We fit and service ducted ventilation in small offices, clinics and workshops, where dry winter air brings complaints.
We need an electric immersion-element steam humidifier that stands beside the duct, boils mains water and feeds the steam in by hose.

1. Output: at least 5.5 kg of steam an hour with feed water at 15 °C, from 240 V single-phase on a 30 A circuit. A full cold tank must boil within 20 minutes.
2. Size: no more than 430 mm wide, 460 mm deep and 480 mm high over everything fixed to it, and no more than 22 kg empty. It bolts to a flat shelf with M6 bolts.
3. Site connections: 1 1/2 in steam hose (38.1 mm bore); cold water by a 1/4 NPT male pipe at 2.5 to 6 bar; drain by a 1/2 NPT male pipe. Duct pressure reaches 15 mbar. The installer supplies the drain trap; tell us how deep it must be.
4. It fills, holds its level and drains without a visit, on mains water of 150 µS/cm and above. The drain must pass loose scale up to 10 mm across.
5. Output follows a 0 to 10 V humidistat. Heating stops if the duct's airflow or high-limit contact opens. Apart from the mains supply, all site wiring stays at 30 V or less.
6. Tank water must never reach the supply: keep an air gap of at least 25 mm between the inlet and the overflow's lip. Shutting the drain must not block the overflow.
7. If the tank boils dry there must be no fire, and the unit must stay off until someone resets it by hand.
8. Scale is removed twice a year. The whole inside of the tank and the elements must come within reach while the site's water and drain pipes stay connected.
9. Indoor plant rooms; live parts finger-proof (12.5 mm test finger).
10. We expect 600 a year. It is a mid-priced commercial unit: cost matters, but a service call costs us more than a better part.

## Design

**Power and water**

I start with the heat. Warming a kilogram of water from 15 °C and boiling it takes 356 + 2,257 = 2,613 kJ. A bare tank of this class loses perhaps 0.3 kW, an estimate to be tested. Two 2 kW elements would give (4.0 − 0.3) × 3,600 / 2,613 = 5.1 kg/h, which is short. Two of 2.5 kW give 6.5 kg/h and draw 5,000 / 240 = 20.8 A, which suits the 30 A circuit.

Scale punishes a hot sheath. Each 11 mm element has about 774 mm of heated length, or 267 cm², so it runs at 9.3 W/cm². One 5 kW element of the same length would run at twice that, so I keep two, in parallel.

The elements could enter through a wall, but then their seals sit under water and the loops stay in the tank at cleaning time. I hang them from the cover. Their seals are then in steam at 15 mbar, and they come out with the lid.

**One stack of heights**

The tank is 314 × 275 mm inside. Heights above the shelf settle most of the rest:

- floor, 30
- element loops, 49.5 to 105.5
- probe tips, 125, 145 and 160
- overflow lip, 169
- lowest edge of the inlet hole, 207.5
- rim, 228

The lowest probe permits heating, with 19.5 mm of water still over the loops. The middle one starts filling and the highest stops it, 9 mm below the overflow. The inlet stands 38.5 mm above the lip.

Up to the lip the tank holds 314 × 275 × 139 mm = 12.0 litres, or 11.8 after the elements' volume. Heating that by 85 K takes 11.8 × 4.19 × 85 / 5 = 840 s, or 14 minutes. Each refill is 314 × 275 × 15 mm = 1.3 litres of cold water, which costs about a minute and a half of boiling. I accept that dip in exchange for fewer valve cycles.

A float would be simpler to read, but scale jams its pivot. I use three 316 rods that sense by conduction, with the earthed tank as return. A wet film could imitate water, so a silicone sleeve covers each rod to 15 mm above its tip. That leaves a film path of 87 to 122 mm below the PTFE head.

**A lid that opens twice a year**

A ring of bolts through the rim would seal well and be hated by the second service. I use four clamps, one a side, that hook over the turned-up edge of the cover's skirt. A hollow silicone profile pushes onto the rim's edge and is squeezed from 10 to 8 mm by about 110 N a clamp. Duct pressure lifts the cover with 0.0015 × 295 × 256 = 113 N, against about 410 N of vertical pull.

The weak spot is the clamp bracket. Its 2 mm arm carries the nut 13.1 mm from the fold, so 110 N gives 110 × 13.1 / 25.3 = 57 MPa, and it begins to bend near 400 N. That is only about 0.2 × 400 × 0.005 = 0.4 N m on the screw. The instruction must be to tighten until the cover has come down 2 mm, and no further.

**Where the controls go**

Beside the tank there is little room. Tank and clamps take 371 mm of the 430, leaving 59. The contactor needs at least 70 mm whichever way it is turned, and the heat sink 34 more. So the control box stands on the cover, open below, and encloses the element, probe and cut-out terminals as well. The price is warm air from the cover. The box stands on 4 mm bolt heads, its front panel and left wall are perforated, and the board has its own housing outside the left wall. Board temperature is to be tested.

The humidistat and the two duct contacts share five wires. On the board's terminals they would need an electrician at every cleaning, so they come in by a five-pole plug with a screwed ring, on the front edge of the board's housing. The installer brings one five-core cable to it and branches it at the duct. Two links in the plug stand in for the duct contacts until he wires them. An upright water pipe would run into this plug 30 mm above the fill valve, so the valve's inlet faces left, and the pipe leaves below the plug on the same side as the drain.

A solid-state relay pulses the elements in proportion to the humidistat's signal. It sheds about 1.2 V × 20.8 A = 25 W into upright aluminium fins outside the right wall. A contactor ahead of it breaks both poles. Valves, contactor coil and board run on 24 V from a transformer with its own fuses.

The cut-out is a manual-reset bimetal switch on the cover, in series with the contactor's coil. It feels the cover and not the sheaths, so it may take two or three minutes. It is there to prevent a fire; the elements may be spoilt by then. Minutes of full power in dry elements are themselves a fire risk, so before release each element needs a manual-reset capillary cut-out in the same circuit, with its bulb on the sheath and its switch above the cover, proved by a dry test. The bulb's fixing, the capillary's seal through the cover and the setting have still to be worked out. At 9.3 W/cm² a millimetre of scale, taken at 1 W/mK, makes the sheath some 90 K hotter, and a cut-out that trips on scale costs a visit.

**Draining against almost no pressure**

A full tank gives the drain only 126 mm of head, too little for a pilot-operated solenoid valve, and flakes would hold its seat open. I take a motorised ball valve with a 12.5 mm bore. The overflow has its own hose into a tee beyond that valve, so it is open whatever the ball does.

Duct pressure of 15 mbar equals 153 mm of water. With 51 mm in hand the site trap must be 204 mm deep, and the unit must not run without it. The ball's bore bottoms out 6.75 mm above the tank floor, so about 0.6 litre stays behind after draining and is wiped out at cleaning.

**Making 600 a year**

Everything wet in sheet is 2 mm stainless 304, laser cut, folded where needed, TIG welded and passivated. A deep-drawn tank would need a press tool that this volume can't carry. The tank is a folded U with two end plates whose lower edges turn out as feet. Full, the unit weighs (19 + 11.8) × 9.81 = 302 N, so the foot bend sees 151 × 12.5 / 186 = 10 MPa.

Enclosures are 1.2 mm galvanised sheet, turret punched and folded, with pressed-in studs and nuts and open corners. One 5.6 mm punch makes every vent. Cut edges have no zinc and are brushed by hand. The sensor head and probes are turned, the heat sink is sawn from extrusion, and the light pipe is moulded. Elements, valves, switchgear, fittings, gasket and conduit are bought.

**Order of assembly**

The drain port is welded into the open body first, while the torch can still reach the inside. Ends, rim strips, ports and brackets follow, then a leak test. The cover gets its welded parts, elements, sensor head and cut-out, and then the control box with its switchgear. The gasket goes on the rim, the cover is lowered and clamped. Valves, hoses, junction box and conduit follow, then wiring, the transformer's fuses, an earth and insulation test, closing up, and a boil.

**Check against the brief**

1. Output: met by calculation, 6.5 kg/h at 20.8 A; losses to be tested. Boiling: met, about 15 minutes with the steel.
2. Size: met. Width is 382 mm from the left clamp to the heat sink, depth 409 mm from the rear clamp to the conduit fitting, height 428 mm to the top screw. Mass: met at 19 kg. The feet have 7 mm holes for M6.
3. Connections: met; 38.1 mm stub, 1/4 and 1/2 NPT female. Trap depth 204 mm. Water pressure: not shown; the fill valve's specification must still name 2.5 to 6 bar.
4. Filling and draining: the drain's narrowest bore is 12.5 mm, but flakes on the floor must rise 5 mm to enter it, so scale passage is to be tested; if they stay behind, the drain's mouth must go lower, into a sump in the floor. Level sensing at 150 µS/cm is to be tested.
5. Control: not shown yet. The layout has a 0 to 10 V input and inputs for the two duct contacts (linked until the installer wires them), but the board is drawn bare; its circuit and software have to be worked out, and their function is to be tested. Site wiring: met, 24 V circuits against the 30 V allowed.
6. Air gap: met, 38.5 mm. Overflow: met, it bypasses the valve.
7. Boil-dry: not met yet. Manual reset provided, but the response is too slow until the sheaths are sensed, and is then to be tested.
8. Cleaning: met for access, through an opening of 277 × 238 mm, and the water and drain pipes stay put. The steam hose comes off and the humidistat's and duct contacts' plug is unscrewed, but an electrician must part seven wires in the junction box, because there is no plug there. That is the design's main service burden. As a service call costs you more than a better part, these wires need locking plugs before release, finger-proof, rated for 30 A where they carry mains, and with the earth in the mains plug and parting last. Room for them in the junction box is still to be checked.
9. Finger-proof: met by size; vents are 5.6 mm, the gap under the box 4 mm and the widest opening, the keyhole in the junction box's lid, 9 mm, against the finger's 12.5 mm.
10. Volume: the processes suit 600 a year. Cost: not costed; parts and labour must be priced before release.

The model doesn't yet have the board's circuit, the capillary cut-outs on the elements or the locking plugs in the junction box.

design.py (build123d, millimetres) builds the pieces and their assembly, and ends with product, the parts list, where each made piece names the folder of its shop programs. Its other words: bodies: what moves as one, the first standing still; joins: how the copies of a body hold; joints: a tree, each at 0 in the pose drawn; holds_by: the pair that keeps a setting, or hand, or load; stops: copies that meet at the end of a range; cables: drawn only; order: each copy with the way it comes from, and how far; show: about six seconds of the product at work; carries: the load of its use; yearly: how many are made in a year; spec: the ratings, loads, sizes and flows of such a product. Part 1 of 2:

FILE: design.py
from math import cos, radians, sqrt, tan

from build123d import *


# Sheet: stainless for what is wet, galvanised for the enclosures
T, TG, BEND_R, CORNER_GAP = 2, 1.2, 2, 0.15
CLEAR = {3: 3.4, 4: 4.5, 5: 5.5, 6: 6.6}
CLINCH = {3: (4.2, 6.3, 1.5), 4: (5.4, 7.9, 2)}  # shank, body, height

# Tank and cover
TANK_W, TANK_D, FLOOR_Z, RIM_Z, COVER_Z = 314, 279, 28, 228, 238
RIM_W, GUSSET = 19, 21
FEET_W, FOOT_HOLES, FOOT_HOLE_D = 356, (341, 228), 7
SIDE_X, FRONT_Y = TANK_W / 2 + T, -TANK_D / 2
GASKET_D, GASKET_WALL, GASKET_R, GASKET_IN = 10, 1.5, 40, 11.5  # hollow, 10 squeezed to 8 by about 110 N a clamp
GASKET_JAW, GASKET_GRIP = 7, 0.2  # its channel is pushed over the rim's edge and pinches it from both sides
HOOK_Z, HOOK_ANGLE, LIP, MITRE, NOTCH_W, NOTCH_Z = 219, 135, 4.5, 20, 23, 229
STUB_AT, STUB_D, STUB_WALL, STUB_H = (-114, 88), 38.1, 1.5, 56  # takes 1 1/2 in steam hose

# Cover clamps, in a section through the wall: x outward from it, y up. Each screw draws its clamp down until the gasket seals
CLAMP_W, LEAN, CLAMP_LEG, CLAMP_FOOT, CLAMP_SLOT, CLAMP_GAP = 38, 20, 19, 21, 13, 15.4
SCREW_OUT, BRACKET_TOP, BRACKET_TIP, U_NUT_T = 13, 203, 9, 0.7

# Pipework: major diameter and pitch of 1/2 NPT and 1/4 NPT; the tapered, taped threads are drawn straight
NPT_HALF, NPT_QUARTER = (21.3, 1.814), (13.7, 1.411)
FILL_AT, OVERFLOW_AT, DRAIN_AT = (-106, 211), (-56, 178), (138, 43)
FILL_HOLE, OVERFLOW_HOLE = 7, 18  # they leave an air gap of 1 1/2 in
DRAIN_HOLE, SPIGOT_L = 21.5, 15  # the drain elbow's band overhangs the floor's bend, so a spigot in it is welded flush from inside
PORT_D, PORT_L, PORT_BORE, PORT_THREAD = 20, 16, 11.1, 10
REACH, FITTING_D, FITTING_BORE, BAND_D, ENGAGE = 28.5, 28, 18, 32.5, 12.5
NIPPLE_L, VALVE_NIPPLE_L, VALVE_L, BALL_D, BALL_BORE, STEM_D = 38, 51, 51, 21, 12.5, 6
HOSE_D, HOSE_WALL, OVERFLOW_HOSE_L, DRAIN_HOSE_L, HOSE_END = 28, 3.5, 67, 46, 6
FILL_ENGAGE, FILL_SEAT, FILL_LIFT, ORIFICE = 9, 24.5, 2, 3
FILL_FLATS, FILL_INLET_Z, FILL_HUB_Z, HUB_L = 38, 29, 57, 28.5
ACTUATOR_W, ACTUATOR_TAIL, ACTUATOR_HUB_Z, ACTUATOR_GROOVES, ACTUATOR_PITCH = 51, 75.5, 50.5, 7, 6.3
PIPE_Y = FRONT_Y - REACH
VALVE_X = OVERFLOW_AT[0] + REACH + NIPPLE_L - 2 * ENGAGE + VALVE_L / 2

# Heaters, level sensor and cut-out
HEATER_XS, HEATER_Y, HEATER_LEGS, SHEATH_D, HEATER_HOLE = (25, 105), -85, 40, 11, 16.5
LOOP_Z, LOOP_L, LOOP_BACK, LOOP_R, HEATER_POST, HEATER_STUD = 55, 170, 50, 22.5, 25, 13
FIBRE_T, FIBRE_GAP = 1.6, 1.4
COLLAR_AT, COLLAR_D, COLLAR_BORE, COLLAR_H, COLLAR_HOLE, SET_SCREW_Z = (-34, 20), 54, 44, 22, 40, 16
HEAD_D, HEAD_L, HEAD_FLANGE_D, HEAD_FLANGE_T, HEAD_CUP_D, HEAD_FLOOR = 43.5, 20, 62, 8, 32, 13  # the flange overhangs the collar, for the fingers
RING_BORE, RING_CORD, GROOVE_D, GROOVE_W, GROOVE_Z, KEEP_D, KEEP_W = 38, 3, 38.8, 4, 3, 41, 4.4
PROBE_D, PROBE_STEM, PROBE_THREAD, PROBE_CIRCLE, PROBE_BARE, PROBE_FLATS = 6, 18, 12, 19, 15, (5, 8)
PROBE_TIPS = {"low": 125, "middle": 145, "high": 160}
COLLAR_STEP, COLLAR_LEAD = 2, (10, 13)  # the O-ring passes the set screw's hole in the wider bore
PROBE_HOLE, SOCKET_D, SOCKET_L, SOCKET_LEAD, SLEEVE_D, SLEEVE_WALL = 4.1, 9.1, 6, 0.5, 9.6, 1.9
WASHER_T, WAVE_T, WAVE_GAP, TAB_T, TAB_OUT, TAB_H, TAB_TURN = 0.8, 0.5, 0.7, 0.8, 5.5, 14, 120
HEAD_Z, KEEP_Z = COVER_Z + COLLAR_H - HEAD_L, SET_SCREW_Z - COLLAR_H + HEAD_L
PROBE_Z = HEAD_Z + SOCKET_L - WASHER_T
SLEEVE_L = {level: PROBE_Z - tip - PROBE_BARE for level, tip in PROBE_TIPS.items()}
CUTOUT_AT, CUTOUT_BRACKET, CUTOUT_D, CUTOUT_EARS, CUTOUT_TABS = (80, 0), (56, 32, 12), 16, 29, (30, 22)
PAD_T, PAD_GAP, COVER_EARTH, TOOTHED_T = 2, 1.5, (-30, -115), 0.7

# Control box and its panel
BOX_AT, BOX_W, BOX_D, BOX_TOP = (39.5, -37), 245, 204, 424
BOX_FLANGE, BOX_STUDS, STUD_HEAD = 18, (224, 182), 4
BOX_H, ROOF_Z = BOX_TOP - COVER_Z - STUD_HEAD, BOX_TOP - TG
BOX_LEFT, BOX_RIGHT, BOX_FRONT = BOX_AT[0] - BOX_W / 2, BOX_AT[0] + BOX_W / 2, BOX_AT[1] - BOX_D / 2
PLAY, PANEL_H, PANEL_FLANGE, SLOT_W, SLOT_OVER, PANEL_SLOT_L = 0.5, 185, 13.5, 3.5, 1, 10
PANEL_PIN_Y, PANEL_PIN_Z = BOX_FRONT + 5.5, 250
VENT_D, VENT_PITCH = 5.6, 9.5
PANEL_VENTS, PANEL_VENT_Z, SIDE_VENTS, SIDE_VENT_AT = (23, 16), 340.5, (4, 17), (40, 332)
CONTACTOR_AT, CONTACTOR_HOLES = (-14.5, -56), (71, 60)
TRANSFORMER_AT, TRANSFORMER_HOLES = (78.5, 18.5), 83
FUSES_AT, FUSES_HOLES, FUSE_POLES, CONTROL_FUSE_AT, CONTROL_FUSE_HOLES = (63.5, -86), 33, 16, (122.5, -86), 19
BOX_EARTH, SPARE_HOLE, FOOT_T = (-13, -117), (41.5, 57.5), 2
PRIMARY_AT = (70, 310)  # the transformer's own fuses, on the back wall
FUSE_D, FUSE_L, FUSE_Z, FUSE_POST = 10.3, 38, 17, 26  # class CC
CONDUIT_HOLE = 22.2  # for 1/2 in conduit fittings
GROMMET_YS, GROMMET_Z, GROMMET_HOLE, GROMMET_BORE = (-52, -98), 272, 15.9, 11.1  # for 24 V and for signals
GROMMET_CLEAR = 17  # the box's wall locates each bushing; the board base passes it with play, under its head
POST_H, CONTACTOR, CONTACTOR_POSTS, COIL_TABS = 4, (54, 72, 60), (26, 52), (68, 45)
TRANSFORMER_H, TRANSFORMER_POSTS, RELAY_POSTS = 47, (24, 40), (28, 44)

# Heat sink and solid-state relay
SINK_AT, SINK_W, SINK_L, SINK_H, SINK_BASE, SINK_ROUND = (-36, 334), 115, 152, 34, 6, 4
FINS, FIN_T, FIN_PITCH, FIN_R = 12, 2.5, 9.5, 1
SINK_HOLES, RELAY_HOLES, RELAY, WINDOW = (76, 120), 47.6, (45, 58, 23), (48, 61)  # for the standard 45 x 58 puck relay
RELAY_PAD = 0.2

# Board housing, seen from the left: x toward the front, y up
HOUSING_AT, HOUSING_W, HOUSING_H, HOUSING_D = (-52, 333.5), 149, 173, 42.5
BASE_D, BASE_STUDS = 38, (50, 146)
HOUSING_PIN, HOUSING_SCREW, ENTRY_AT, ENTRY_NOTCH = 8.5, 12.5, (-64.5, 20), 28.5
SIGNAL_FLANGE, SIGNAL_THREAD, SIGNAL_SEAT, SIGNAL_RIM, SIGNAL_TAIL = 27, (22.2, 1.588), 4, 14, 9  # 7/8-16 UN; the flange passes the cover's notch
BOARD_AT, BOARD, BOARD_HOLES, STANDOFF_H = (-5, 13), (130, 100, 1.6), (120, 84), 8
LAMPS, LAMP_PITCH, LAMP_HOLE = 7, 9.5, 4.5
PIPE_D, PIPE_BAR, PIPE_FOOT, PIPE_DRAFT = 3.5, (8, 94, 2.4), 2.4, 0.6
POLE_PITCH, TERMINAL_Y, FIELD_AT = 5.08, -44.5, (50, 10)
TERMINALS = {"contactor": -51, "fill": -39, "drain": -27, "supply": 9, "relay": 21, "probes": 33}  # x of pole 1
LAMP_X = -BOARD_HOLES[0] / 2
PIPE_SCREWS = [(LAMP_X, s * BOARD_HOLES[1] / 2) for s in (-1, 1)]
BOARD_SCREWS = [(-LAMP_X, y) for x, y in PIPE_SCREWS] + [(0, -BOARD_HOLES[1] / 2)]

# Junction box, seen from the front, and conduit
JBOX_AT, JBOX_W, JBOX_D, JBOX_OFF = (126.5, 185), 102, 53, 21.5
LID_SCREW, EAR, EAR_RELIEF, KEYHOLE_D, KEYHOLE_L = 42.5, 16, 4, 9, 9
HANGER_X, HANGER_W, HANGER_ZS, HANGER_NOTCH = 121, 72, (128, 146, 206), 12
HANGER_SCREWS, JBOX_EARTH, TANK_EARTH = [(-26.5, -30), (15.5, -30), (-5.5, 11)], (-39, 27), (21, 11)
SUPPLY_EARTH, LUG = (39, -39), (11, 2.5, 12)  # lug: width, tang, barrel; never undone in service
BLOCK_H, BLOCK_HOLES = 12, 52
MAINS_AT, MAINS_POSTS, STRIP_AT, STRIP_POSTS = (0, -10), (17, 14, 2), (4, 34), (9.5, 10, 4)  # posts: pitch, rows apart, poles
GRIP_D, VALVE_CABLE_D, FILL_GRIP, DRAIN_GRIP, KNOCKOUT_H = 12, 4.5, (-14, 14), (14, 14), 0.6  # both leads enter from below
CONDUIT_D, CONDUIT_RIB, CONDUIT_PITCH, CONDUIT_WALL, CONDUIT_R = 23, 1.2, 4.5, 0.6, 75
CONNECTOR_AT, CONNECTOR_H, CONNECTOR_L, CONDUIT_IN, CONDUIT_KNEE_Z = (-114, 361), 14.5, 39, 14, 270
LID_Y = FRONT_Y - JBOX_OFF - JBOX_D - TG

UP = (Align.CENTER, Align.CENTER, Align.MIN)
DOWN = (Align.CENTER, Align.CENTER, Align.MAX)
FLIP = Rot(180, 0, 0)


def polar(length, angle):
    return Vector(length, 0).rotate(Axis.Z, angle)


def frame(origin, z, x=None):
    return Plane(origin, x_dir=x, z_dir=z).location


def grid(dx, dy, nx=2, ny=2, at=(0, 0)):
    return [(at[0] + dx * (i - (nx - 1) / 2), at[1] + dy * (j - (ny - 1) / 2)) for i in range(nx) for j in range(ny)]


# The clamp's section follows from the skirt's lip, on which it hangs
MID_R = BEND_R + T / 2
HOOK_RUN = MID_R * tan(radians(HOOK_ANGLE / 2))
SKIRT_END = Vector(MID_R, HOOK_Z - HOOK_RUN)
LIP_TIP = SKIRT_END + polar(HOOK_RUN + LIP, HOOK_ANGLE - 90)
LEG_TOP = LIP_TIP - polar(sqrt(BEND_R**2 - T**2 / 4), HOOK_ANGLE - 90) + polar(MID_R, -LEAN)
HEEL = LEG_TOP - polar(CLAMP_LEG, 90 - LEAN)
SCREW_AT = HEEL + polar(SCREW_OUT, -LEAN)
NUT_AT = SCREW_AT - polar(CLAMP_GAP, 90 - LEAN)

# Places
CLAMP_SCREW, CLAMP_NUT = (Pos(p.X, 0, p.Y) * Rot(0, LEAN, 0) for p in (SCREW_AT, NUT_AT))
SIDES = [Rot(0, 0, a) * Pos(out, 0) for a, out in ((0, SIDE_X), (90, -FRONT_Y), (180, SIDE_X), (270, -FRONT_Y))]
FRONT = frame((0, FRONT_Y, 0), (0, -1, 0), (1, 0, 0))
LEFT = frame((BOX_LEFT, 0, 0), (-1, 0, 0), (0, -1, 0))
RIGHT = frame((BOX_RIGHT, 0, 0), (1, 0, 0), (0, 1, 0))
COVER, ROOF = Pos(0, 0, COVER_Z), Pos(0, 0, ROOF_Z)
PRIMARY = frame((PRIMARY_AT[0], BOX_FRONT + BOX_D - TG, PRIMARY_AT[1]), (0, -1, 0), (1, 0, 0))
HOUSING = LEFT * Pos(-HOUSING_AT[0], HOUSING_AT[1])
PCB = HOUSING * Pos(*BOARD_AT, STANDOFF_H)
SINK = RIGHT * Pos(*SINK_AT)
RELAY_SEAT = SINK * Pos(0, 0, -RELAY_PAD)
JBOX = FRONT * Pos(*JBOX_AT, JBOX_OFF)
LID = JBOX * Pos(0, 0, JBOX_D)
HEAD = Pos(*COLLAR_AT, HEAD_Z)
CUTOUT = COVER * Pos(*CUTOUT_AT)
FILL_VALVE = FRONT * Pos(*FILL_AT, PORT_L - FILL_ENGAGE)
DRAIN_VALVE = Pos(VALVE_X, PIPE_Y, DRAIN_AT[1])
TEE = Pos(OVERFLOW_AT[0], PIPE_Y, DRAIN_AT[1])
OVERFLOW = frame((OVERFLOW_AT[0], PIPE_Y, OVERFLOW_AT[1] - REACH), (0, 0, -1), (1, 0, 0))
DRAIN = frame((DRAIN_AT[0] - REACH, PIPE_Y, DRAIN_AT[1]), (-1, 0, 0), (0, -1, 0))
CONDUIT_TOP = Vector(BOX_RIGHT + CONNECTOR_H, *CONNECTOR_AT)
CONDUIT_END = Vector(JBOX_AT[0], LID_Y - CONNECTOR_H, JBOX_AT[1])
CONDUIT_KNEE = Vector(CONDUIT_TOP.X, CONDUIT_END.Y, CONDUIT_KNEE_Z)
TOP_WAY, END_WAY = ((CONDUIT_KNEE - p).normalized() for p in (CONDUIT_TOP, CONDUIT_END))
CONNECTORS = [frame((BOX_RIGHT, *CONNECTOR_AT), (1, 0, 0), TOP_WAY), frame((JBOX_AT[0], LID_Y, JBOX_AT[1]), (0, -1, 0), END_WAY)]
CONDUIT_PATH = FilletPolyline(CONDUIT_END + END_WAY * CONDUIT_IN, CONDUIT_KNEE, CONDUIT_TOP + TOP_WAY * CONDUIT_IN, radius=CONDUIT_R).wire()
HEATER_ENDS = [(x + s * HEATER_LEGS / 2, HEATER_Y) for x in HEATER_XS for s in (-1, 1)]
PROBES = [polar(PROBE_CIRCLE / 2, 120 * k) for k in range(3)]
SHOULDERS = [Pos(*COLLAR_AT, PROBE_Z) * Pos(p) for p in PROBES]
TABS = [HEAD * Pos(p.X, p.Y, HEAD_FLOOR + WASHER_T) * Rot(0, 0, 120 * k + TAB_TURN) for k, p in enumerate(PROBES)]
COVER_STUDS = grid(*BOX_STUDS, at=BOX_AT)
ROOF_STUDS = [*grid(*CONTACTOR_HOLES, at=CONTACTOR_AT), *grid(TRANSFORMER_HOLES, 0, 2, 1, TRANSFORMER_AT),
              *grid(FUSES_HOLES, 0, 2, 1, FUSES_AT), *grid(CONTROL_FUSE_HOLES, 0, 2, 1, CONTROL_FUSE_AT)]
WALL_STUDS = [PRIMARY * Pos(*p) for p in grid(FUSES_HOLES, 0, 2, 1)]
BLOCK_STUDS = [p for at in (MAINS_AT, STRIP_AT) for p in grid(BLOCK_HOLES, 0, 2, 1, at)]
LID_SCREWS = [(s * LID_SCREW, s * LID_SCREW) for s in (-1, 1)]
BASE_W, BASE_H = (size - 2 * (TG + PLAY) for size in (HOUSING_W, HOUSING_H))
PANEL_PINS = [frame((BOX_AT[0] + s * (BOX_W / 2 - TG), PANEL_PIN_Y, PANEL_PIN_Z), (s, 0, 0)) for s in (-1, 1)]
BASE_PINS = [frame((s * (BASE_W / 2 - TG), 0, HOUSING_PIN), (s, 0, 0)) for s in (-1, 1)]
BASE_NUT = frame((0, HOUSING_H / 2 - 2 * TG, HOUSING_SCREW), (0, -1, 0))
SIGNAL = HOUSING * frame((BASE_W / 2, *ENTRY_AT), (1, 0, 0), (0, 0, 1))
GRIPS = [frame((x, -JBOX_W / 2, out), (0, 1, 0)) for x, out in (FILL_GRIP, DRAIN_GRIP)]
GROMMETS = [LEFT * Pos(-y, GROMMET_Z) for y in GROMMET_YS]
EARTHS = [ROOF * Pos(*BOX_EARTH, TG) * FLIP, JBOX * Pos(*JBOX_EARTH), JBOX * Pos(*TANK_EARTH)]
EARTH_LUG = JBOX * Pos(*SUPPLY_EARTH, TG + TOOTHED_T)
FILL_HUB, FILL_INLET = frame((0, 0, FILL_HUB_Z), (1, 0, 0)), frame((-FILL_FLATS / 2, 0, FILL_INLET_Z), (1, 0, 0))  # the water pipe leaves to the left, clear of the signal plug
ACTUATOR_HUB = frame((ACTUATOR_TAIL + 12, 0, ACTUATOR_HUB_Z), (-1, 0, 0))


def folded(*points, t=T):
    """Section of bent sheet, t thick about its middle line."""
    with BuildSketch() as section:
        with BuildLine():
            FilletPolyline(*points, radius=BEND_R + t / 2)
        trace(line_width=t)
    return section.sketch


def tray(w, h, depth):
    """Galvanised sheet on z = 0 with four walls folded up; the corners are relieved and left unwelded."""
    with BuildPart() as part:
        for inset, mode in ((0, Mode.ADD), (TG, Mode.SUBTRACT)):
            with BuildPart(mode=mode) as block:
                with Locations((0, 0, inset)):
                    Box(w - 2 * inset, h - 2 * inset, depth, align=UP)
                fillet(block.edges().group_by(Axis.Z)[0], BEND_R + TG - inset)
        with GridLocations(w, h, 2, 2):
            Box(*[2 * (BEND_R + TG)] * 3, mode=Mode.SUBTRACT)
            Box(2 * (TG + CORNER_GAP), 2 * (TG + CORNER_GAP), depth, align=UP, mode=Mode.SUBTRACT)
    return part.part


def pierce(d, places, t=TG):
    """Holes through one wall at each place."""
    with Locations(*places):
        Cylinder(d / 2, 2 * t + 1, mode=Mode.SUBTRACT)


def turned(*steps, bore=0):
    """A round part from steps of (diameter, from z, to z)."""
    with BuildPart() as part:
        for d, z0, z1 in steps:
            with Locations((0, 0, z0)):
                Cylinder(d / 2, z1 - z0, align=UP)
        if bore:
            Hole(bore / 2)
    return part.part


def hexagon(flats, z0, z1):
    with BuildPart() as part:
        with BuildSketch(Plane.XY.offset(z0)):
            RegularPolygon(flats / 2, 6, major_radius=False)
        extrude(amount=z1 - z0)
    return part.part


# ---------------------------------------------------------------- tank

def make_tank_body(drain_hole=DRAIN_HOLE):
    y, tip, z0, z1 = TANK_D / 2 - T / 2, TANK_D / 2 - RIM_W, FLOOR_Z + T / 2, RIM_Z - T / 2
    with BuildPart() as body:
        with BuildSketch(Plane.YZ):
            add(folded((-tip, z1), (-y, z1), (-y, z0), (y, z0), (y, z1), (tip, z1)))
        extrude(amount=TANK_W / 2, both=True)
        for at, d in ((FILL_AT, FILL_HOLE), (OVERFLOW_AT, OVERFLOW_HOLE), (DRAIN_AT, drain_hole)):
            pierce(d, [FRONT * Pos(*at)], T)
    return body.part


def make_tank_end():
    x = SIDE_X - T / 2
    with BuildPart() as end:
        with BuildSketch(Plane.XZ):
            add(folded((x, RIM_Z), (x, T / 2), (FEET_W / 2, T / 2)))
        extrude(amount=TANK_D / 2, both=True)
        fillet(end.edges().filter_by(Axis.X).group_by(Axis.Z)[-1], BEND_R + T)
        pierce(FOOT_HOLE_D, grid(0, FOOT_HOLES[1], 1, 2, (FOOT_HOLES[0] / 2, 0)), T)
    return end.part


def make_rim_strip():  # its gussets are rounded for the gasket's channel
    edge, y = SIDE_X - RIM_W, TANK_D / 2 - RIM_W
    with BuildPart() as strip:
        with BuildSketch():
            with Locations((edge - GUSSET, 0)):
                Rectangle(GUSSET + RIM_W - T, 2 * y, align=(Align.MIN, Align.CENTER))
            RectangleRounded(2 * edge, 2 * y, GASKET_R + GASKET_IN - RIM_W, mode=Mode.SUBTRACT)
        extrude(amount=T)
    return strip.part


def make_clamp_bracket():
    knee = NUT_AT - polar((NUT_AT.X - T / 2) / cos(radians(LEAN)), -LEAN)
    with BuildPart() as bracket:
        with BuildSketch(Plane.XZ):
            add(folded((T / 2, BRACKET_TOP), knee, NUT_AT + polar(BRACKET_TIP, -LEAN)))
        extrude(amount=CLAMP_W / 2, both=True)
        pierce(CLEAR[6], [CLAMP_NUT], T)
    return bracket.part


def make_cover_clamp():
    crown = LEG_TOP + polar(HOOK_RUN, 90 - LEAN)
    with BuildPart() as clamp:
        with BuildSketch(Plane.XZ):
            add(folded(crown + polar(HOOK_RUN + 4, 90 - LEAN + HOOK_ANGLE), crown, HEEL, HEEL + polar(CLAMP_FOOT, -LEAN)))
        extrude(amount=CLAMP_W / 2, both=True)
        with BuildSketch(Plane(CLAMP_SCREW)):
            with Locations((0, -CLAMP_SLOT / 2)):
                SlotCenterToCenter(CLAMP_SLOT, CLEAR[6], rotation=90)  # wide, so that a slack clamp swings off the lip
        extrude(amount=T, both=True, mode=Mode.SUBTRACT)
    return clamp.part

def make_box_hanger():  # a closed frame, welded to the wall below and above
    low, web, high = HANGER_ZS
    with BuildPart() as hanger:
        with BuildSketch(Plane.YZ.offset(HANGER_X)):
            near, far = FRONT_Y - T / 2, FRONT_Y - JBOX_OFF + T / 2
            add(folded((near, low), (near, web), (far, web), (far, high), (FRONT_Y, high)))
        extrude(amount=HANGER_W / 2, both=True)
        with Locations((HANGER_X - HANGER_W / 2, far, high)):
            Box(2 * HANGER_NOTCH, 2 * JBOX_OFF, 2 * (MID_R + T), mode=Mode.SUBTRACT)  # the upper arm is the narrower
        pierce(4, [EARTHS[2]], T)
        pierce(CLINCH[4][0], [JBOX * Pos(*p) for p in HANGER_SCREWS], T)
    return hanger.part

# ---------------------------------------------------------------- cover

def skirt(half, notch=None):
    """One side of the cover: a mitred skirt whose edge is turned up for the clamp."""
    top, low = COVER_Z - T - BEND_R, HOOK_Z + T
    with BuildPart() as part:
        with BuildSketch(Plane.XZ):
            add(folded((-RIM_W, COVER_Z - T / 2), (MID_R, COVER_Z - T / 2), SKIRT_END, LIP_TIP))
        extrude(amount=half, both=True)
        with BuildSketch(Plane.YZ):
            Polygon((half, top), (half - MITRE, low), (half - MITRE, 0), (half, 0), align=None)
            mirror(about=Plane.YZ)
            if notch:
                with BuildLine():
                    left, right = notch - NOTCH_W / 2, notch + NOTCH_W / 2
                    ThreePointArc((left, low), (notch, NOTCH_Z), (right, low))
                    Polyline((right, low), (right, 0), (left, 0), (left, low))
                make_face()
        extrude(amount=RIM_W, mode=Mode.SUBTRACT)
    return part.part


def make_cover():
    with BuildPart() as cover:
        with Locations(COVER):
            Box(2 * SIDE_X, TANK_D, T, align=DOWN)
        for side, half, notch in zip(SIDES, (TANK_D / 2, SIDE_X) * 2, (None, None, None, FILL_AT[0])):
            add(side * skirt(half, notch))
        pierce(STUB_D - 2 * STUB_WALL, [COVER * Pos(*STUB_AT)], T)
        pierce(COLLAR_HOLE, [COVER * Pos(*COLLAR_AT)], T)
        pierce(HEATER_HOLE, [COVER * Pos(*p) for p in HEATER_ENDS], T)
    return cover.part


def make_steam_stub():
    return turned((STUB_D, 0, STUB_H), bore=STUB_D - 2 * STUB_WALL)


def make_sensor_collar():
    with BuildPart() as collar:
        add(turned((COLLAR_D, 0, COLLAR_H), bore=COLLAR_BORE))
        add(turned((COLLAR_BORE + COLLAR_STEP, COLLAR_LEAD[1], COLLAR_H)), mode=Mode.SUBTRACT)
        with Locations((0, 0, COLLAR_LEAD[0])):  # lead-in for the O-ring
            Cone(COLLAR_BORE / 2, (COLLAR_BORE + COLLAR_STEP) / 2, COLLAR_LEAD[1] - COLLAR_LEAD[0], align=UP, mode=Mode.SUBTRACT)
        pierce(4, [frame((0, -COLLAR_D / 2, SET_SCREW_Z), (0, -1, 0))], COLLAR_H / 4)
    return collar.part


def make_sensor_head():
    with BuildPart() as head:
        add(turned((HEAD_D, 0, KEEP_Z), (HEAD_D + COLLAR_STEP, KEEP_Z, HEAD_L), (HEAD_FLANGE_D, HEAD_L, HEAD_L + HEAD_FLANGE_T)))
        chamfer(head.edges().sort_by(Axis.Z)[0], 1)
        add(turned((HEAD_FLANGE_D, GROOVE_Z, GROOVE_Z + GROOVE_W), bore=GROOVE_D), mode=Mode.SUBTRACT)
        add(turned((HEAD_FLANGE_D, KEEP_Z - KEEP_W / 2, KEEP_Z + KEEP_W / 2), bore=KEEP_D), mode=Mode.SUBTRACT)  # takes the set screw's tip
        add(turned((HEAD_CUP_D, HEAD_FLOOR, HEAD_L + HEAD_FLANGE_T)), mode=Mode.SUBTRACT)
        pierce(PROBE_HOLE, PROBES, HEAD_FLOOR)
        with Locations(*PROBES):  # each socket squeezes a sleeve, which seals the probe and keeps its washer dry
            Cylinder(SOCKET_D / 2, SOCKET_L, align=UP, mode=Mode.SUBTRACT)
            Cone(SOCKET_D / 2 + SOCKET_LEAD, SOCKET_D / 2, SOCKET_LEAD, align=UP, mode=Mode.SUBTRACT)
    return head.part


def make_probe(level):  # its shoulder bears on a washer in the head's socket
    tip = PROBE_TIPS[level] - PROBE_Z
    with BuildPart() as probe:
        add(turned((PROBE_D, tip, 0), (4, 0, PROBE_STEM)))
        chamfer(probe.edges().sort_by(Axis.Z)[-1], 0.5)
        with Locations(*[(*p, tip) for p in grid(0, PROBE_FLATS[0] + PROBE_D, 1, 2)]):  # flats for a spanner
            Box(PROBE_D, PROBE_D, PROBE_FLATS[1], align=UP, mode=Mode.SUBTRACT)
    return probe.part


def make_sleeve(level):  # insulates all but the probe's tip; 5 x 9 tube, at about the size that it has on the rod
    return turned((SLEEVE_D, -SLEEVE_L[level], 0), bore=SLEEVE_D - 2 * SLEEVE_WALL)


def make_cutout_bracket():
    length, width, height = CUTOUT_BRACKET
    x, z = (length - T) / 2, height - T / 2
    with BuildPart() as bracket:
        with BuildSketch(Plane.XZ):
            add(folded((-x, 0), (-x, z), (x, z), (x, 0)))
        extrude(amount=width / 2, both=True)
        pierce(CUTOUT_D + 1, [(0, 0, z)], T)
        pierce(CLINCH[3][0], [(*p, z) for p in grid(CUTOUT_EARS, 0, 2, 1)], T)
    return bracket.part


# ---------------------------------------------------------------- enclosures

def make_control_box():
    x, z = (BOX_W - TG) / 2, BOX_TOP - BOX_H + TG / 2
    with BuildPart() as box:
        add(Pos(BOX_AT[0], BOX_AT[1] - BOX_FLANGE / 2, BOX_TOP) * FLIP * tray(BOX_W, BOX_D + BOX_FLANGE, BOX_H))
        split(bisect_by=Plane.XZ.offset(-BOX_FRONT), keep=Keep.BOTTOM)
        length = BOX_D - TG - CORNER_GAP
        with Locations((BOX_AT[0], BOX_FRONT + length / 2, z)):
            Box(BOX_W, length, 2 * BOX_FLANGE, mode=Mode.SUBTRACT)
        with BuildSketch(Plane.XZ.offset(-BOX_FRONT)):
            for s in (-1, 1):
                add(folded((BOX_AT[0] + s * x, z + BOX_FLANGE), (BOX_AT[0] + s * x, z), (BOX_AT[0] + s * (BOX_W / 2 - BOX_FLANGE), z), t=TG))
        extrude(amount=length, dir=(0, 1, 0))
        pierce(CLEAR[6], [(*p, z) for p in COVER_STUDS])
        pierce(4, [ROOF * Pos(*p) for p in (*ROOF_STUDS, BOX_EARTH)] + [HOUSING * Pos(*p) for p in grid(*BASE_STUDS)] + WALL_STUDS)
        pierce(3, [ROOF * Pos(*SPARE_HOLE), *PANEL_PINS])
        pierce(CLINCH[3][0], [ROOF * Pos(BOX_AT[0], PANEL_PIN_Y)])
        pierce(VENT_D, [LEFT * Pos(-y, h) for y, h in grid(VENT_PITCH, VENT_PITCH, *SIDE_VENTS, SIDE_VENT_AT)])
        pierce(GROMMET_HOLE, GROMMETS)
        pierce(CONDUIT_HOLE, CONNECTORS[:1])
        pierce(CLEAR[4], [SINK * Pos(*p) for p in grid(*SINK_HOLES)])
        with Locations(SINK):
            Box(*WINDOW, 4 * TG, mode=Mode.SUBTRACT)  # for the relay
    return box.part


def make_panel():
    top, face = BOX_TOP + TG, BOX_FRONT - BEND_R - TG
    with BuildPart() as panel:
        add(Pos(BOX_AT[0], face, top - PANEL_H) * Rot(-90, 0, 0) * tray(BOX_W + 2 * (TG + PLAY), 2 * PANEL_H, PANEL_FLANGE))
        split(bisect_by=Plane.XY.offset(top - PANEL_H))
        with BuildSketch(Plane.XZ.offset(-face)):
            with Locations(*grid(VENT_PITCH, VENT_PITCH, *PANEL_VENTS, (BOX_AT[0], PANEL_VENT_Z))):
                Circle(VENT_D / 2)
        extrude(amount=-TG, mode=Mode.SUBTRACT)
        with BuildSketch(Plane.YZ):  # the slots drop over two pins
            with Locations((PANEL_PIN_Y, PANEL_PIN_Z + SLOT_OVER - PANEL_SLOT_L)):
                SlotCenterToCenter(2 * PANEL_SLOT_L, SLOT_W, rotation=90)
        extrude(amount=BOX_W, both=True, mode=Mode.SUBTRACT)
        with BuildSketch(Plane.XY.offset(BOX_TOP)):
            with Locations((BOX_AT[0], PANEL_PIN_Y)):
                SlotOverall(PANEL_SLOT_L, SLOT_W)
        extrude(amount=TG, mode=Mode.SUBTRACT)
    return panel.part


def make_board_base():
    with BuildPart() as base:
        add(Pos(0, PLAY) * tray(BASE_W, BASE_H, BASE_D))  # the cover rests on its top wall
        pierce(CLEAR[4], grid(*BASE_STUDS))
        pierce(CLINCH[3][0], [BASE_NUT, *(Pos(*BOARD_AT) * Pos(*p) for p in PIPE_SCREWS + BOARD_SCREWS)])
        pierce(3, BASE_PINS)
        pierce(GROMMET_CLEAR, [HOUSING.inverse() * place for place in GROMMETS])
        pierce(CONDUIT_HOLE, [frame((BASE_W / 2, *ENTRY_AT), (1, 0, 0))])  # for the signal connector
    return base.part


def make_board_cover():
    with BuildPart() as cover:
        add(Pos(0, 0, HOUSING_D) * FLIP * tray(HOUSING_W, HOUSING_H, HOUSING_D - PLAY))
        pierce(LAMP_HOLE, [(*p, HOUSING_D) for p in grid(0, LAMP_PITCH, 1, LAMPS, (BOARD_AT[0] + LAMP_X, BOARD_AT[1]))])
        pierce(CLEAR[3], [BASE_NUT], 2 * TG)
        with BuildSketch(Plane.YZ):
            SlotCenterToCenter(2 * (HOUSING_PIN + SLOT_OVER), SLOT_W, rotation=90)
        extrude(amount=HOUSING_W, both=True, mode=Mode.SUBTRACT)
        with BuildSketch(Plane.YZ):
            with Locations((ENTRY_AT[0], 0)):
                SlotCenterToCenter(2 * ENTRY_AT[1], ENTRY_NOTCH, rotation=90)
        extrude(amount=HOUSING_W, mode=Mode.SUBTRACT)
    return cover.part


def make_control_board():
    with BuildPart() as board:
        Box(*BOARD, align=UP)
        pierce(3.2, PIPE_SCREWS + BOARD_SCREWS, BOARD[2])
    return board.part


def make_light_pipe():  # one post over each lamp; only the tips show
    width, length, thick = PIPE_BAR
    with BuildPart() as pipe:
        with BuildSketch():
            SlotOverall(length, width, rotation=90)
        extrude(amount=thick)
        with BuildSketch(Plane.XY.offset(thick)):
            with GridLocations(0, LAMP_PITCH, 1, LAMPS):
                Circle(PIPE_D / 2)
        extrude(amount=HOUSING_D - STANDOFF_H - BOARD[2] - PIPE_FOOT - thick, taper=PIPE_DRAFT)
        with GridLocations(0, BOARD_HOLES[1], 1, 2):
            Cylinder(width / 2 - 0.5, PIPE_FOOT, align=DOWN)
            Hole(CLEAR[3] / 2)
    return pipe.part


def make_heat_sink():
    with BuildPart() as sink:
        with BuildSketch(Plane.XZ):
            Rectangle(SINK_W, SINK_BASE, align=(Align.CENTER, Align.MIN))
            with GridLocations(FIN_PITCH, 0, FINS, 1):
                Rectangle(FIN_T, SINK_H, align=(Align.CENTER, Align.MIN))
        extrude(amount=SINK_L / 2, both=True)
        fillet(sink.edges().filter_by(Axis.Y), FIN_R)
        with BuildSketch(Plane.YZ):
            RectangleRounded(SINK_L, 2 * SINK_H, SINK_ROUND)
        extrude(amount=SINK_W, both=True, mode=Mode.INTERSECT)
        pierce(4, grid(*SINK_HOLES) + grid(0, RELAY_HOLES, 1, 2), SINK_BASE)
    return sink.part


def make_junction_box():
    x, z, corner = (JBOX_W - TG) / 2, JBOX_D - TG / 2, JBOX_W / 2 - TG - CORNER_GAP
    with BuildPart() as ear:
        with BuildSketch(Plane.XZ.offset(-corner)):
            add(folded((x, z - EAR), (x, z), (JBOX_W / 2 - EAR, z), t=TG))
        extrude(amount=EAR)
    with BuildPart() as box:
        add(tray(JBOX_W, JBOX_W, JBOX_D))
        with PolarLocations(0, 2):  # an ear for each lid screw, with its bend relief
            with Locations((x, corner, JBOX_D)):
                Box(2 * TG, EAR + EAR_RELIEF, 2 * EAR_RELIEF, align=(Align.CENTER, Align.MAX, Align.CENTER), mode=Mode.SUBTRACT)
            add(ear.part)
        pierce(CLINCH[4][0], [(*p, z) for p in LID_SCREWS])
        pierce(CLEAR[4], [*HANGER_SCREWS, TANK_EARTH])
        pierce(4, [*BLOCK_STUDS, JBOX_EARTH])
        pierce(5, [SUPPLY_EARTH])
        pierce(GRIP_D, GRIPS)
        knockout = frame((JBOX_W / 2, 0, JBOX_D / 2), (-1, 0, 0))  # for the supply conduit
        add(knockout * turned((CONDUIT_HOLE, 0, KNOCKOUT_H)), mode=Mode.SUBTRACT)
        add(knockout * turned((CONDUIT_HOLE, TG, TG + KNOCKOUT_H)))
    return box.part


def make_junction_lid():
    with BuildPart() as lid:
        with BuildSketch():
            Rectangle(JBOX_W, JBOX_W)
            Circle(CONDUIT_HOLE / 2, mode=Mode.SUBTRACT)
            with Locations(Pos(*LID_SCREWS[0]) * Rot(0, 0, 45)):
                with Locations((KEYHOLE_L / 2, 0)):
                    SlotCenterToCenter(KEYHOLE_L, CLEAR[4], mode=Mode.SUBTRACT)
                with Locations((KEYHOLE_L, 0)):
                    Circle(KEYHOLE_D / 2, mode=Mode.SUBTRACT)
            with Locations(LID_SCREWS[1]):
                Circle(CLEAR[4] / 2, mode=Mode.SUBTRACT)
        extrude(amount=TG)
    return lid.part


def make_hose(length):  # reinforced 3/4 in hose, at the size that it has when stretched over the nipples
    return turned((HOSE_D, 0, length), bore=HOSE_D - 2 * HOSE_WALL)


# ---------------------------------------------------------------- bought units

def make_cover_gasket():  # a push-on edge profile with a hollow bulb, spliced into a loop
    x, y, edge, slot = SIDE_X - GASKET_IN, TANK_D / 2 - GASKET_IN, SIDE_X - RIM_W, T - 2 * GASKET_GRIP
    with BuildPart() as gasket:
        with BuildLine() as path:
            FilletPolyline((x, 0), (x, y), (-x, y), (-x, 0), radius=GASKET_R)
        with BuildSketch(Plane.XZ):
            with Locations((edge + GASKET_JAW, -slot / 2)):
                Rectangle(GASKET_JAW + GASKET_WALL, slot + 2 * GASKET_WALL, align=(Align.MAX, Align.CENTER))
                Rectangle(GASKET_JAW, slot, align=(Align.MAX, Align.CENTER), mode=Mode.SUBTRACT)
            with Locations((x, GASKET_D / 2)):
                Circle(GASKET_D / 2)
                Rectangle(GASKET_D, GASKET_D / 2, align=(Align.CENTER, Align.MAX))
                Circle(GASKET_D / 2 - GASKET_WALL, mode=Mode.SUBTRACT)
        sweep(path=path.line)
        mirror(about=Plane.XZ)
    return gasket.part


def make_fill_port():
    with BuildPart() as port:
        add(turned((PORT_D, 0, PORT_L), bore=PORT_BORE))
        chamfer(port.edges().filter_by(GeomType.CIRCLE).group_by(Axis.Z)[-1].sort_by(SortBy.RADIUS)[-1], 0.5)
        add(turned((NPT_QUARTER[0], PORT_L - PORT_THREAD, PORT_L)), mode=Mode.SUBTRACT)  # 1/4 NPT
    return port.part


def make_elbow():
    radius = 18
    with BuildPart() as elbow:
        with BuildLine(Plane.XZ) as path:
            FilletPolyline((0, 0), (0, REACH), (REACH, REACH), radius=radius)
        with BuildSketch():
            Circle(FITTING_D / 2)
            Circle(FITTING_BORE / 2, mode=Mode.SUBTRACT)
        sweep(path=path.line)
        mouth = frame((REACH, 0, REACH), (-1, 0, 0))
        with Locations(Pos(), mouth):
            add(turned((BAND_D, 0, 5), bore=FITTING_BORE + 4))
            add(turned((NPT_HALF[0], 0, ENGAGE + 1)), mode=Mode.SUBTRACT)
    return elbow.part


def make_tee():  # its free end is the 1/2 NPT drain; the installer's trap, 2 in deeper than the duct's pressure, holds back the steam
    mouths = [frame(Vector(way) * REACH, -Vector(way)) for way in ((-1, 0, 0), (1, 0, 0), (0, 0, 1))]
    with BuildPart() as tee:
        with Locations(*mouths):
            add(turned((BAND_D, 0, 8), (FITTING_D, 0, REACH)))
        with Locations(*mouths):
            add(turned((NPT_HALF[0], 0, ENGAGE + 1), (FITTING_BORE, 0, REACH)), mode=Mode.SUBTRACT)
    return tee.part


def make_nipple(length):
    return turned((NPT_HALF[0], -ENGAGE, length - ENGAGE), bore=15.8)


def make_hose_clamp():
    band = HOSE_D - 0.6  # drawn tight
    with BuildPart() as clamp:
        add(turned((band + 1.6, -4.5, 4.5), bore=band))
        with Locations(frame((0, -band / 2 - 4.9, 0), (1, 0, 0), (0, 1, 0))):
            add(turned((9, -8, 6), (5, 6, 7)))
            add(hexagon(8, 7, 11))
            with Locations((0, 0, 11)):
                Box(10, 1.2, 3, mode=Mode.SUBTRACT)
    return clamp.part

def make_fill_valve():  # z runs outward from the tip of its 1/4 NPT outlet
    with BuildPart() as valve:
        add(turned((NPT_QUARTER[0], 0, 18), (26, 40, 70)))
        with BuildSketch(Plane.XY.offset(17.5)) as body:
            RegularPolygon(FILL_FLATS / 2, 6, major_radius=False, rotation=30)  # a flat for the inlet
            fillet(body.vertices(), 6)
        extrude(amount=23)
        add(FILL_HUB * turned((23, 0, HUB_L)))  # hub for the leads
        add(hexagon(14, 70, 74))
        add(turned((9, 74, 75.5)))
        with Locations((0, 0, 75.5)):
            Box(10, 1.5, 2.5, mode=Mode.SUBTRACT)
        add(turned((6, 0, 20), (ORIFICE, 20, FILL_SEAT), (10, FILL_SEAT, FILL_SEAT + 32 + FILL_LIFT)), mode=Mode.SUBTRACT)
        add(FILL_INLET * turned((NPT_QUARTER[0], 0, PORT_THREAD), (6, 0, FILL_FLATS / 2)), mode=Mode.SUBTRACT)  # 1/4 NPT inlet
    return valve.part


def make_fill_plunger():
    return turned((5, FILL_SEAT, FILL_SEAT + 10), (9.9, FILL_SEAT + 10, FILL_SEAT + 32))

def make_drain_valve():
    with BuildPart() as valve:
        with PolarLocations(0, 2):
            with Locations(frame((-VALVE_L / 2, 0, 0), (1, 0, 0), (0, 1, 0))):
                add(hexagon(26, 0, 9))
                add(turned((29, 9, 13), (27, 13, VALVE_L / 2)))
        add(turned((18, 8, 26), (22, 8, 14)))
        with PolarLocations(0, 2):
            add(frame((-VALVE_L / 2, 0, 0), (1, 0, 0)) * turned((NPT_HALF[0], 0, ENGAGE + 0.5), (BALL_BORE, 0, VALVE_L / 2)), mode=Mode.SUBTRACT)
        Sphere(BALL_D / 2 + 0.03, rotation=(0, 0, 90), mode=Mode.SUBTRACT)
        add(turned((STEM_D + 0.06, 0, 26)), mode=Mode.SUBTRACT)
    return valve.part


def make_drain_ball():  # drawn shut
    with BuildPart() as ball:
        Sphere(BALL_D / 2)
        add(turned((STEM_D, 0, 34)))
        Cylinder(BALL_BORE / 2, BALL_D, rotation=(90, 0, 0), mode=Mode.SUBTRACT)
    return ball.part


def make_actuator():  # about the ball's centre
    half, tail = ACTUATOR_W / 2, ACTUATOR_TAIL
    with BuildPart() as actuator:
        for nose, wide, z0, z1 in ((-19, half - 1, 26, 39), (-21, half, 39, 42), (-17.5, half - 0.5, 42, 67)):
            with BuildSketch(Plane.XY.offset(z0)):
                with BuildLine():
                    ThreePointArc((nose + 9.5, wide), (nose, 0), (nose + 9.5, -wide))
                    Polyline((nose + 9.5, -wide), (tail, -wide), (tail, wide), (nose + 9.5, wide))
                make_face()
            extrude(amount=z1 - z0)
        with BuildSketch(Plane.XZ):  # the step in the lid and the rising underside
            Polygon((46, 67), (49, 64), (49, 62), (tail, 62), (tail, 67), align=None)
            Polygon((8, 26), (tail, 26), (tail, 30), (40, 30), align=None)
        extrude(amount=half, both=True, mode=Mode.SUBTRACT)
        with Locations((20, 0, 67)):
            with GridLocations(ACTUATOR_PITCH, ACTUATOR_W, ACTUATOR_GROOVES, 2):
                Box(3.6, 3.5, 30, mode=Mode.SUBTRACT)  # grip grooves
        with Locations((tail, 0, 62)):
            with GridLocations(0, ACTUATOR_W, 1, 2):
                Box(53, 4, 16, mode=Mode.SUBTRACT)
        with Locations((-7, -16, 67)):
            Hole(3.5, 6)
        with Locations((-34, 4, 67)):
            Hole(23, 6)  # thumb recess
        with Locations((-22, 0, 28)):
            Box(7, 12, 18, align=UP)  # release latch
        add(ACTUATOR_HUB * turned((19, 0, 12)))
        add(turned((STEM_D + 0.06, 26, 34.1)), mode=Mode.SUBTRACT)
    return actuator.part


def make_heater():
    x, seat, top = HEATER_LEGS / 2, COVER_Z - T - FIBRE_GAP, LOOP_Z + 2 * LOOP_R
    with BuildPart() as heater:
        with BuildLine() as path:
            with BuildLine(Plane.YZ.offset(x)):
                FilletPolyline((0, seat), (0, LOOP_Z), (LOOP_L - LOOP_R, LOOP_Z), radius=LOOP_R)
                ThreePointArc((LOOP_L - LOOP_R, LOOP_Z), (LOOP_L, LOOP_Z + LOOP_R), (LOOP_L - LOOP_R, top))
                Line((LOOP_L - LOOP_R, top), (LOOP_BACK, top))
            mirror(about=Plane.YZ)
            ThreePointArc((x, LOOP_BACK, top), (0, LOOP_BACK - x, top), (-x, LOOP_BACK, top))
        with BuildSketch(Plane((x, 0, seat))):
            Circle(SHEATH_D / 2)
        sweep(path=path.wire())
        with Locations(*[(s * x, 0, COVER_Z) for s in (-1, 1)]):  # shoulder, M16 x 1.5 bushing, insulator, M5 terminal
            add(turned((25, seat - COVER_Z - 5, seat - COVER_Z), (16, seat - COVER_Z, 16), (SHEATH_D, 16, HEATER_POST), (5, HEATER_POST, HEATER_POST + HEATER_STUD)))
    return heater.part


def make_probe_tab():  # for a standard 6.3 x 0.8 push-on terminal
    with BuildPart() as tab:
        with BuildSketch():
            Circle(4)
            Rectangle(TAB_OUT, 6.3, align=(Align.MIN, Align.CENTER))
            Circle(4.3 / 2, mode=Mode.SUBTRACT)
        extrude(amount=TAB_T)
        with Locations((TAB_OUT + TAB_T / 2, 0)):
            Box(TAB_T, 6.3, TAB_H, align=UP)
    return tab.part


def make_cutout():  # its cup presses a soft pad on the cover
    h = CUTOUT_BRACKET[2]
    with BuildPart() as cutout:
        add(turned((CUTOUT_D, PAD_GAP, h + 12), (4, h + 12, h + 19)))
        with BuildSketch(Plane.XY.offset(h)):
            SlotOverall(CUTOUT_EARS + 8, 12)
        extrude(amount=0.8)
        pierce(CLEAR[3], [(*p, h) for p in grid(CUTOUT_EARS, 0, 2, 1)])
        with Locations((0, 0, CUTOUT_TABS[1])):
            Box(6.3, CUTOUT_TABS[0] + 2, 0.8)  # both tabs
    return cutout.part


def posts(places, z):
    """Screw terminals on a face."""
    with Locations(*[(*p, z) for p in places]):
        Cylinder(3.5, POST_H, align=UP)


def make_contactor():
    with BuildPart() as contactor:
        Box(CONTACTOR_HOLES[0] + 12, CONTACTOR[1], FOOT_T, align=UP)
        pierce(CLEAR[4], grid(*CONTACTOR_HOLES), FOOT_T)
        Box(*CONTACTOR, align=UP)
        with Locations((0, 0, CONTACTOR[2])):  # barriers between the terminals
            Box(CONTACTOR[0], 30, 10, align=UP)
            Box(3, CONTACTOR[1], 10, align=UP)
        posts(grid(*CONTACTOR_POSTS), CONTACTOR[2])
        with Locations((0, 0, COIL_TABS[1])):
            Box(COIL_TABS[0] + 2, 6.3, 0.8)  # coil tabs
    return contactor.part


def make_transformer():
    with BuildPart() as transformer:
        Box(TRANSFORMER_HOLES + 12, 22, FOOT_T, align=UP)
        pierce(CLEAR[4], grid(TRANSFORMER_HOLES, 0, 2, 1), FOOT_T)
        Box(66, 26, 56, align=UP)
        with Locations((0, 0, TRANSFORMER_H)):
            Box(44, 54, 38, align=DOWN)
        posts(grid(*TRANSFORMER_POSTS), TRANSFORMER_H)
    return transformer.part


def fuse_holder(poles, plate, holes):
    """Clips and terminals for fuses that lie along y, at each x of poles."""
    with BuildPart() as holder:
        Box(*plate, FOOT_T, align=UP)
        pierce(CLEAR[4], holes, FOOT_T)
        for x in poles:
            with Locations(*grid(0, 2 * FUSE_POST - 7, 1, 2, (x, 0))):
                Box(12, 16, FUSE_Z - FUSE_D / 2, align=UP)
            posts(grid(0, 2 * FUSE_POST, 1, 2, (x, 0)), FUSE_Z - FUSE_D / 2)
            with Locations(*[frame((x, y, FUSE_Z), (0, 1, 0)) for y in (-17, 17)]):
                add(turned((FUSE_D + 1.2, -2.5, 2.5), bore=FUSE_D))
            with Locations(*grid(0, FUSE_L + 1.2, 1, 2, (x, 0))):  # the clips' end stops
                Box(4, 0.8, FUSE_Z, align=UP)
            with Locations((x, 0, FUSE_Z + 2.5)):
                Box(14, FUSE_L + 2, 6, align=UP, mode=Mode.SUBTRACT)
    return holder.part


def make_fuse_block():
    return fuse_holder((-FUSE_POLES / 2, FUSE_POLES / 2), (44, 64), grid(FUSES_HOLES, 0, 2, 1))


def make_control_fuse_holder():
    return fuse_holder((0,), (16, 62), grid(0, CONTROL_FUSE_HOLES, 1, 2))


def make_fuse():
    return turned((FUSE_D, -FUSE_L / 2, FUSE_L / 2))


def make_solid_state_relay():
    with BuildPart() as relay:
        Box(*RELAY, align=UP)
        with Locations(*[(*p, FOOT_T) for p in grid(0, RELAY_HOLES + 4, 1, 2)]):
            Box(11, 15, RELAY[2], align=UP, mode=Mode.SUBTRACT)
        pierce(CLEAR[4], grid(0, RELAY_HOLES, 1, 2), FOOT_T)
        posts(grid(*RELAY_POSTS), RELAY[2])
    return relay.part


def make_relay_pad():
    with BuildPart() as pad:
        Box(*RELAY[:2], RELAY_PAD, align=UP)
        pierce(CLEAR[4], grid(0, RELAY_HOLES, 1, 2))
    return pad.part


def make_earth_lug():  # for the supply's earth conductor alone, which enters along y under the screw
    width, tang, barrel = LUG
    with BuildPart() as lug:
        Box(width, width + 2, tang, align=UP)
        pierce(CLEAR[5], [(0, 0)], tang)
        with Locations((0, width + 1)):
            Box(width, width, barrel, align=UP)
            add(turned((7, barrel, barrel + 3)))
            with Locations((0, 0, barrel + 3)):
                Box(width, 1.2, 3, mode=Mode.SUBTRACT)
        pierce(6, [frame((0, width + 1, barrel / 2), (0, 1, 0))], width / 2)
    return lug.part


def make_terminal_block(pitch, rows, poles):
    width = rows + 14
    with BuildPart() as block:
        Box(BLOCK_HOLES + 9, width, FOOT_T, align=UP)
        pierce(CLEAR[4], grid(BLOCK_HOLES, 0, 2, 1), FOOT_T)
        Box(poles * pitch, width, BLOCK_H, align=UP)
        with GridLocations(pitch, 0, poles + 1, 1):
            Box(2, width, 20, align=UP)
        posts(grid(pitch, rows, poles), BLOCK_H)
    return block.part


def make_connector():  # z out of the wall, x along the conduit
    outer, barrel = CONDUIT_D + 3, frame((0, 0, CONNECTOR_H), (1, 0, 0), (0, 0, -1))
    with BuildPart() as connector:
        add(turned((NPT_HALF[0], -9, 0), (outer + 1, 0, 2), (outer - 0.4, 2, CONNECTOR_H)))
        add(barrel * turned((outer - 1, -outer / 2, 0), (outer, 0, CONNECTOR_L)))
        with BuildSketch(Plane.XY.offset(2)):  # the cap's heel follows the hub
            Rectangle(outer, 2 * outer, align=(Align.MAX, Align.CENTER))
            Circle(outer / 2 - 0.2, mode=Mode.SUBTRACT)
        extrude(amount=2 * outer, mode=Mode.SUBTRACT)
        with Locations((CONNECTOR_L, 0, CONNECTOR_H)):
            Box(CONNECTOR_L, outer, 5, align=(Align.MAX, Align.CENTER, Align.MAX))
        with BuildSketch(Plane.XY.offset(CONNECTOR_H - 3)):
            with Locations((CONNECTOR_L - 5, 0)):
                SlotOverall(outer + 17, 9, rotation=90)
        extrude(amount=3)
        with Locations(*[(*p, CONNECTOR_H) for p in grid(0, outer + 8, 1, 2, (CONNECTOR_L - 5, 0))]):
            Cylinder(2.2, 1.5, align=UP)  # the cap's screws
        with Locations((CONDUIT_IN + 4, 0, 0)):
            Box(CONNECTOR_L, 2 * outer, CONNECTOR_H - 5, align=(Align.MIN, Align.CENTER, Align.MIN), mode=Mode.SUBTRACT)
        add(barrel * turned((19, -8, CONDUIT_IN), (CONDUIT_D - 0.4, CONDUIT_IN, CONNECTOR_L)), mode=Mode.SUBTRACT)  # the cap is drawn tight
        add(turned((17, -9, CONNECTOR_H)), mode=Mode.SUBTRACT)
    return connector.part


def make_signal_connector():  # z out of the wall
    with BuildPart() as connector:
        add(turned((NPT_HALF[0], -SIGNAL_TAIL, 0), (SIGNAL_FLANGE, 0, SIGNAL_SEAT), (SIGNAL_THREAD[0], SIGNAL_SEAT, SIGNAL_RIM)))
        add(turned((17, SIGNAL_SEAT + 1, SIGNAL_RIM)), mode=Mode.SUBTRACT)
        with Locations((0, 0, SIGNAL_SEAT)):
            with PolarLocations(5, 5):
                Cylinder(1, 9, align=UP)  # pins
    return connector.part


def make_signal_plug():  # in the connector's place, screwed home on its rim
    with BuildPart() as plug:
        add(turned((SIGNAL_FLANGE, SIGNAL_SEAT + 0.5, 20), (23, 20, 48), (18, 48, 58)))
        add(turned((SIGNAL_THREAD[0], SIGNAL_SEAT + 0.5, SIGNAL_RIM)), mode=Mode.SUBTRACT)
        add(turned((16.8, SIGNAL_SEAT + 1.5, SIGNAL_RIM + 1)))
        with Locations((0, 0, SIGNAL_SEAT + 1)):
            with PolarLocations(5, 5):
                Cylinder(1.1, 9, align=UP, mode=Mode.SUBTRACT)
        add(turned((8, 30, 58)), mode=Mode.SUBTRACT)  # for the installer's cable
    return plug.part


def make_conduit():  # its wound ribs are drawn as rings
    count, across = 2 * round(CONDUIT_PATH.length / CONDUIT_PITCH), TOP_WAY.cross(END_WAY)
    planes = [Plane(CONDUIT_PATH @ (k / count), x_dir=across, z_dir=CONDUIT_PATH % (k / count)) for k in range(count + 1)]
    with BuildPart() as conduit:
        for wall, mode in ((0, Mode.ADD), (CONDUIT_WALL, Mode.SUBTRACT)):
            loft([Face(Wire.make_circle(CONDUIT_D / 2 - wall - k % 2 * CONDUIT_RIB, p)) for k, p in enumerate(planes)], ruled=True, mode=mode, clean=False)
    return conduit.part


def make_u_nut():
    with BuildPart() as nut:
        with BuildSketch(Plane.XZ):
            SlotOverall(2 * (BRACKET_TIP + U_NUT_T) + T, T + 2 * U_NUT_T)
            SlotOverall(2 * BRACKET_TIP + T, T, mode=Mode.SUBTRACT)
            split(bisect_by=Plane.YZ.offset(-6))
        extrude(amount=6, both=True)
        add(turned((7.5, -6.5, -T / 2)))
        add(turned((5, -6.5, 0), (CLEAR[5], 0, T)), mode=Mode.SUBTRACT)
    return nut.part


def make_grommet(hole, bore, wall, barb):
    return turned((hole + 3, -1.5, 0), (hole, 0, wall), (hole + 2 * barb, wall, wall + 2), bore=bore)
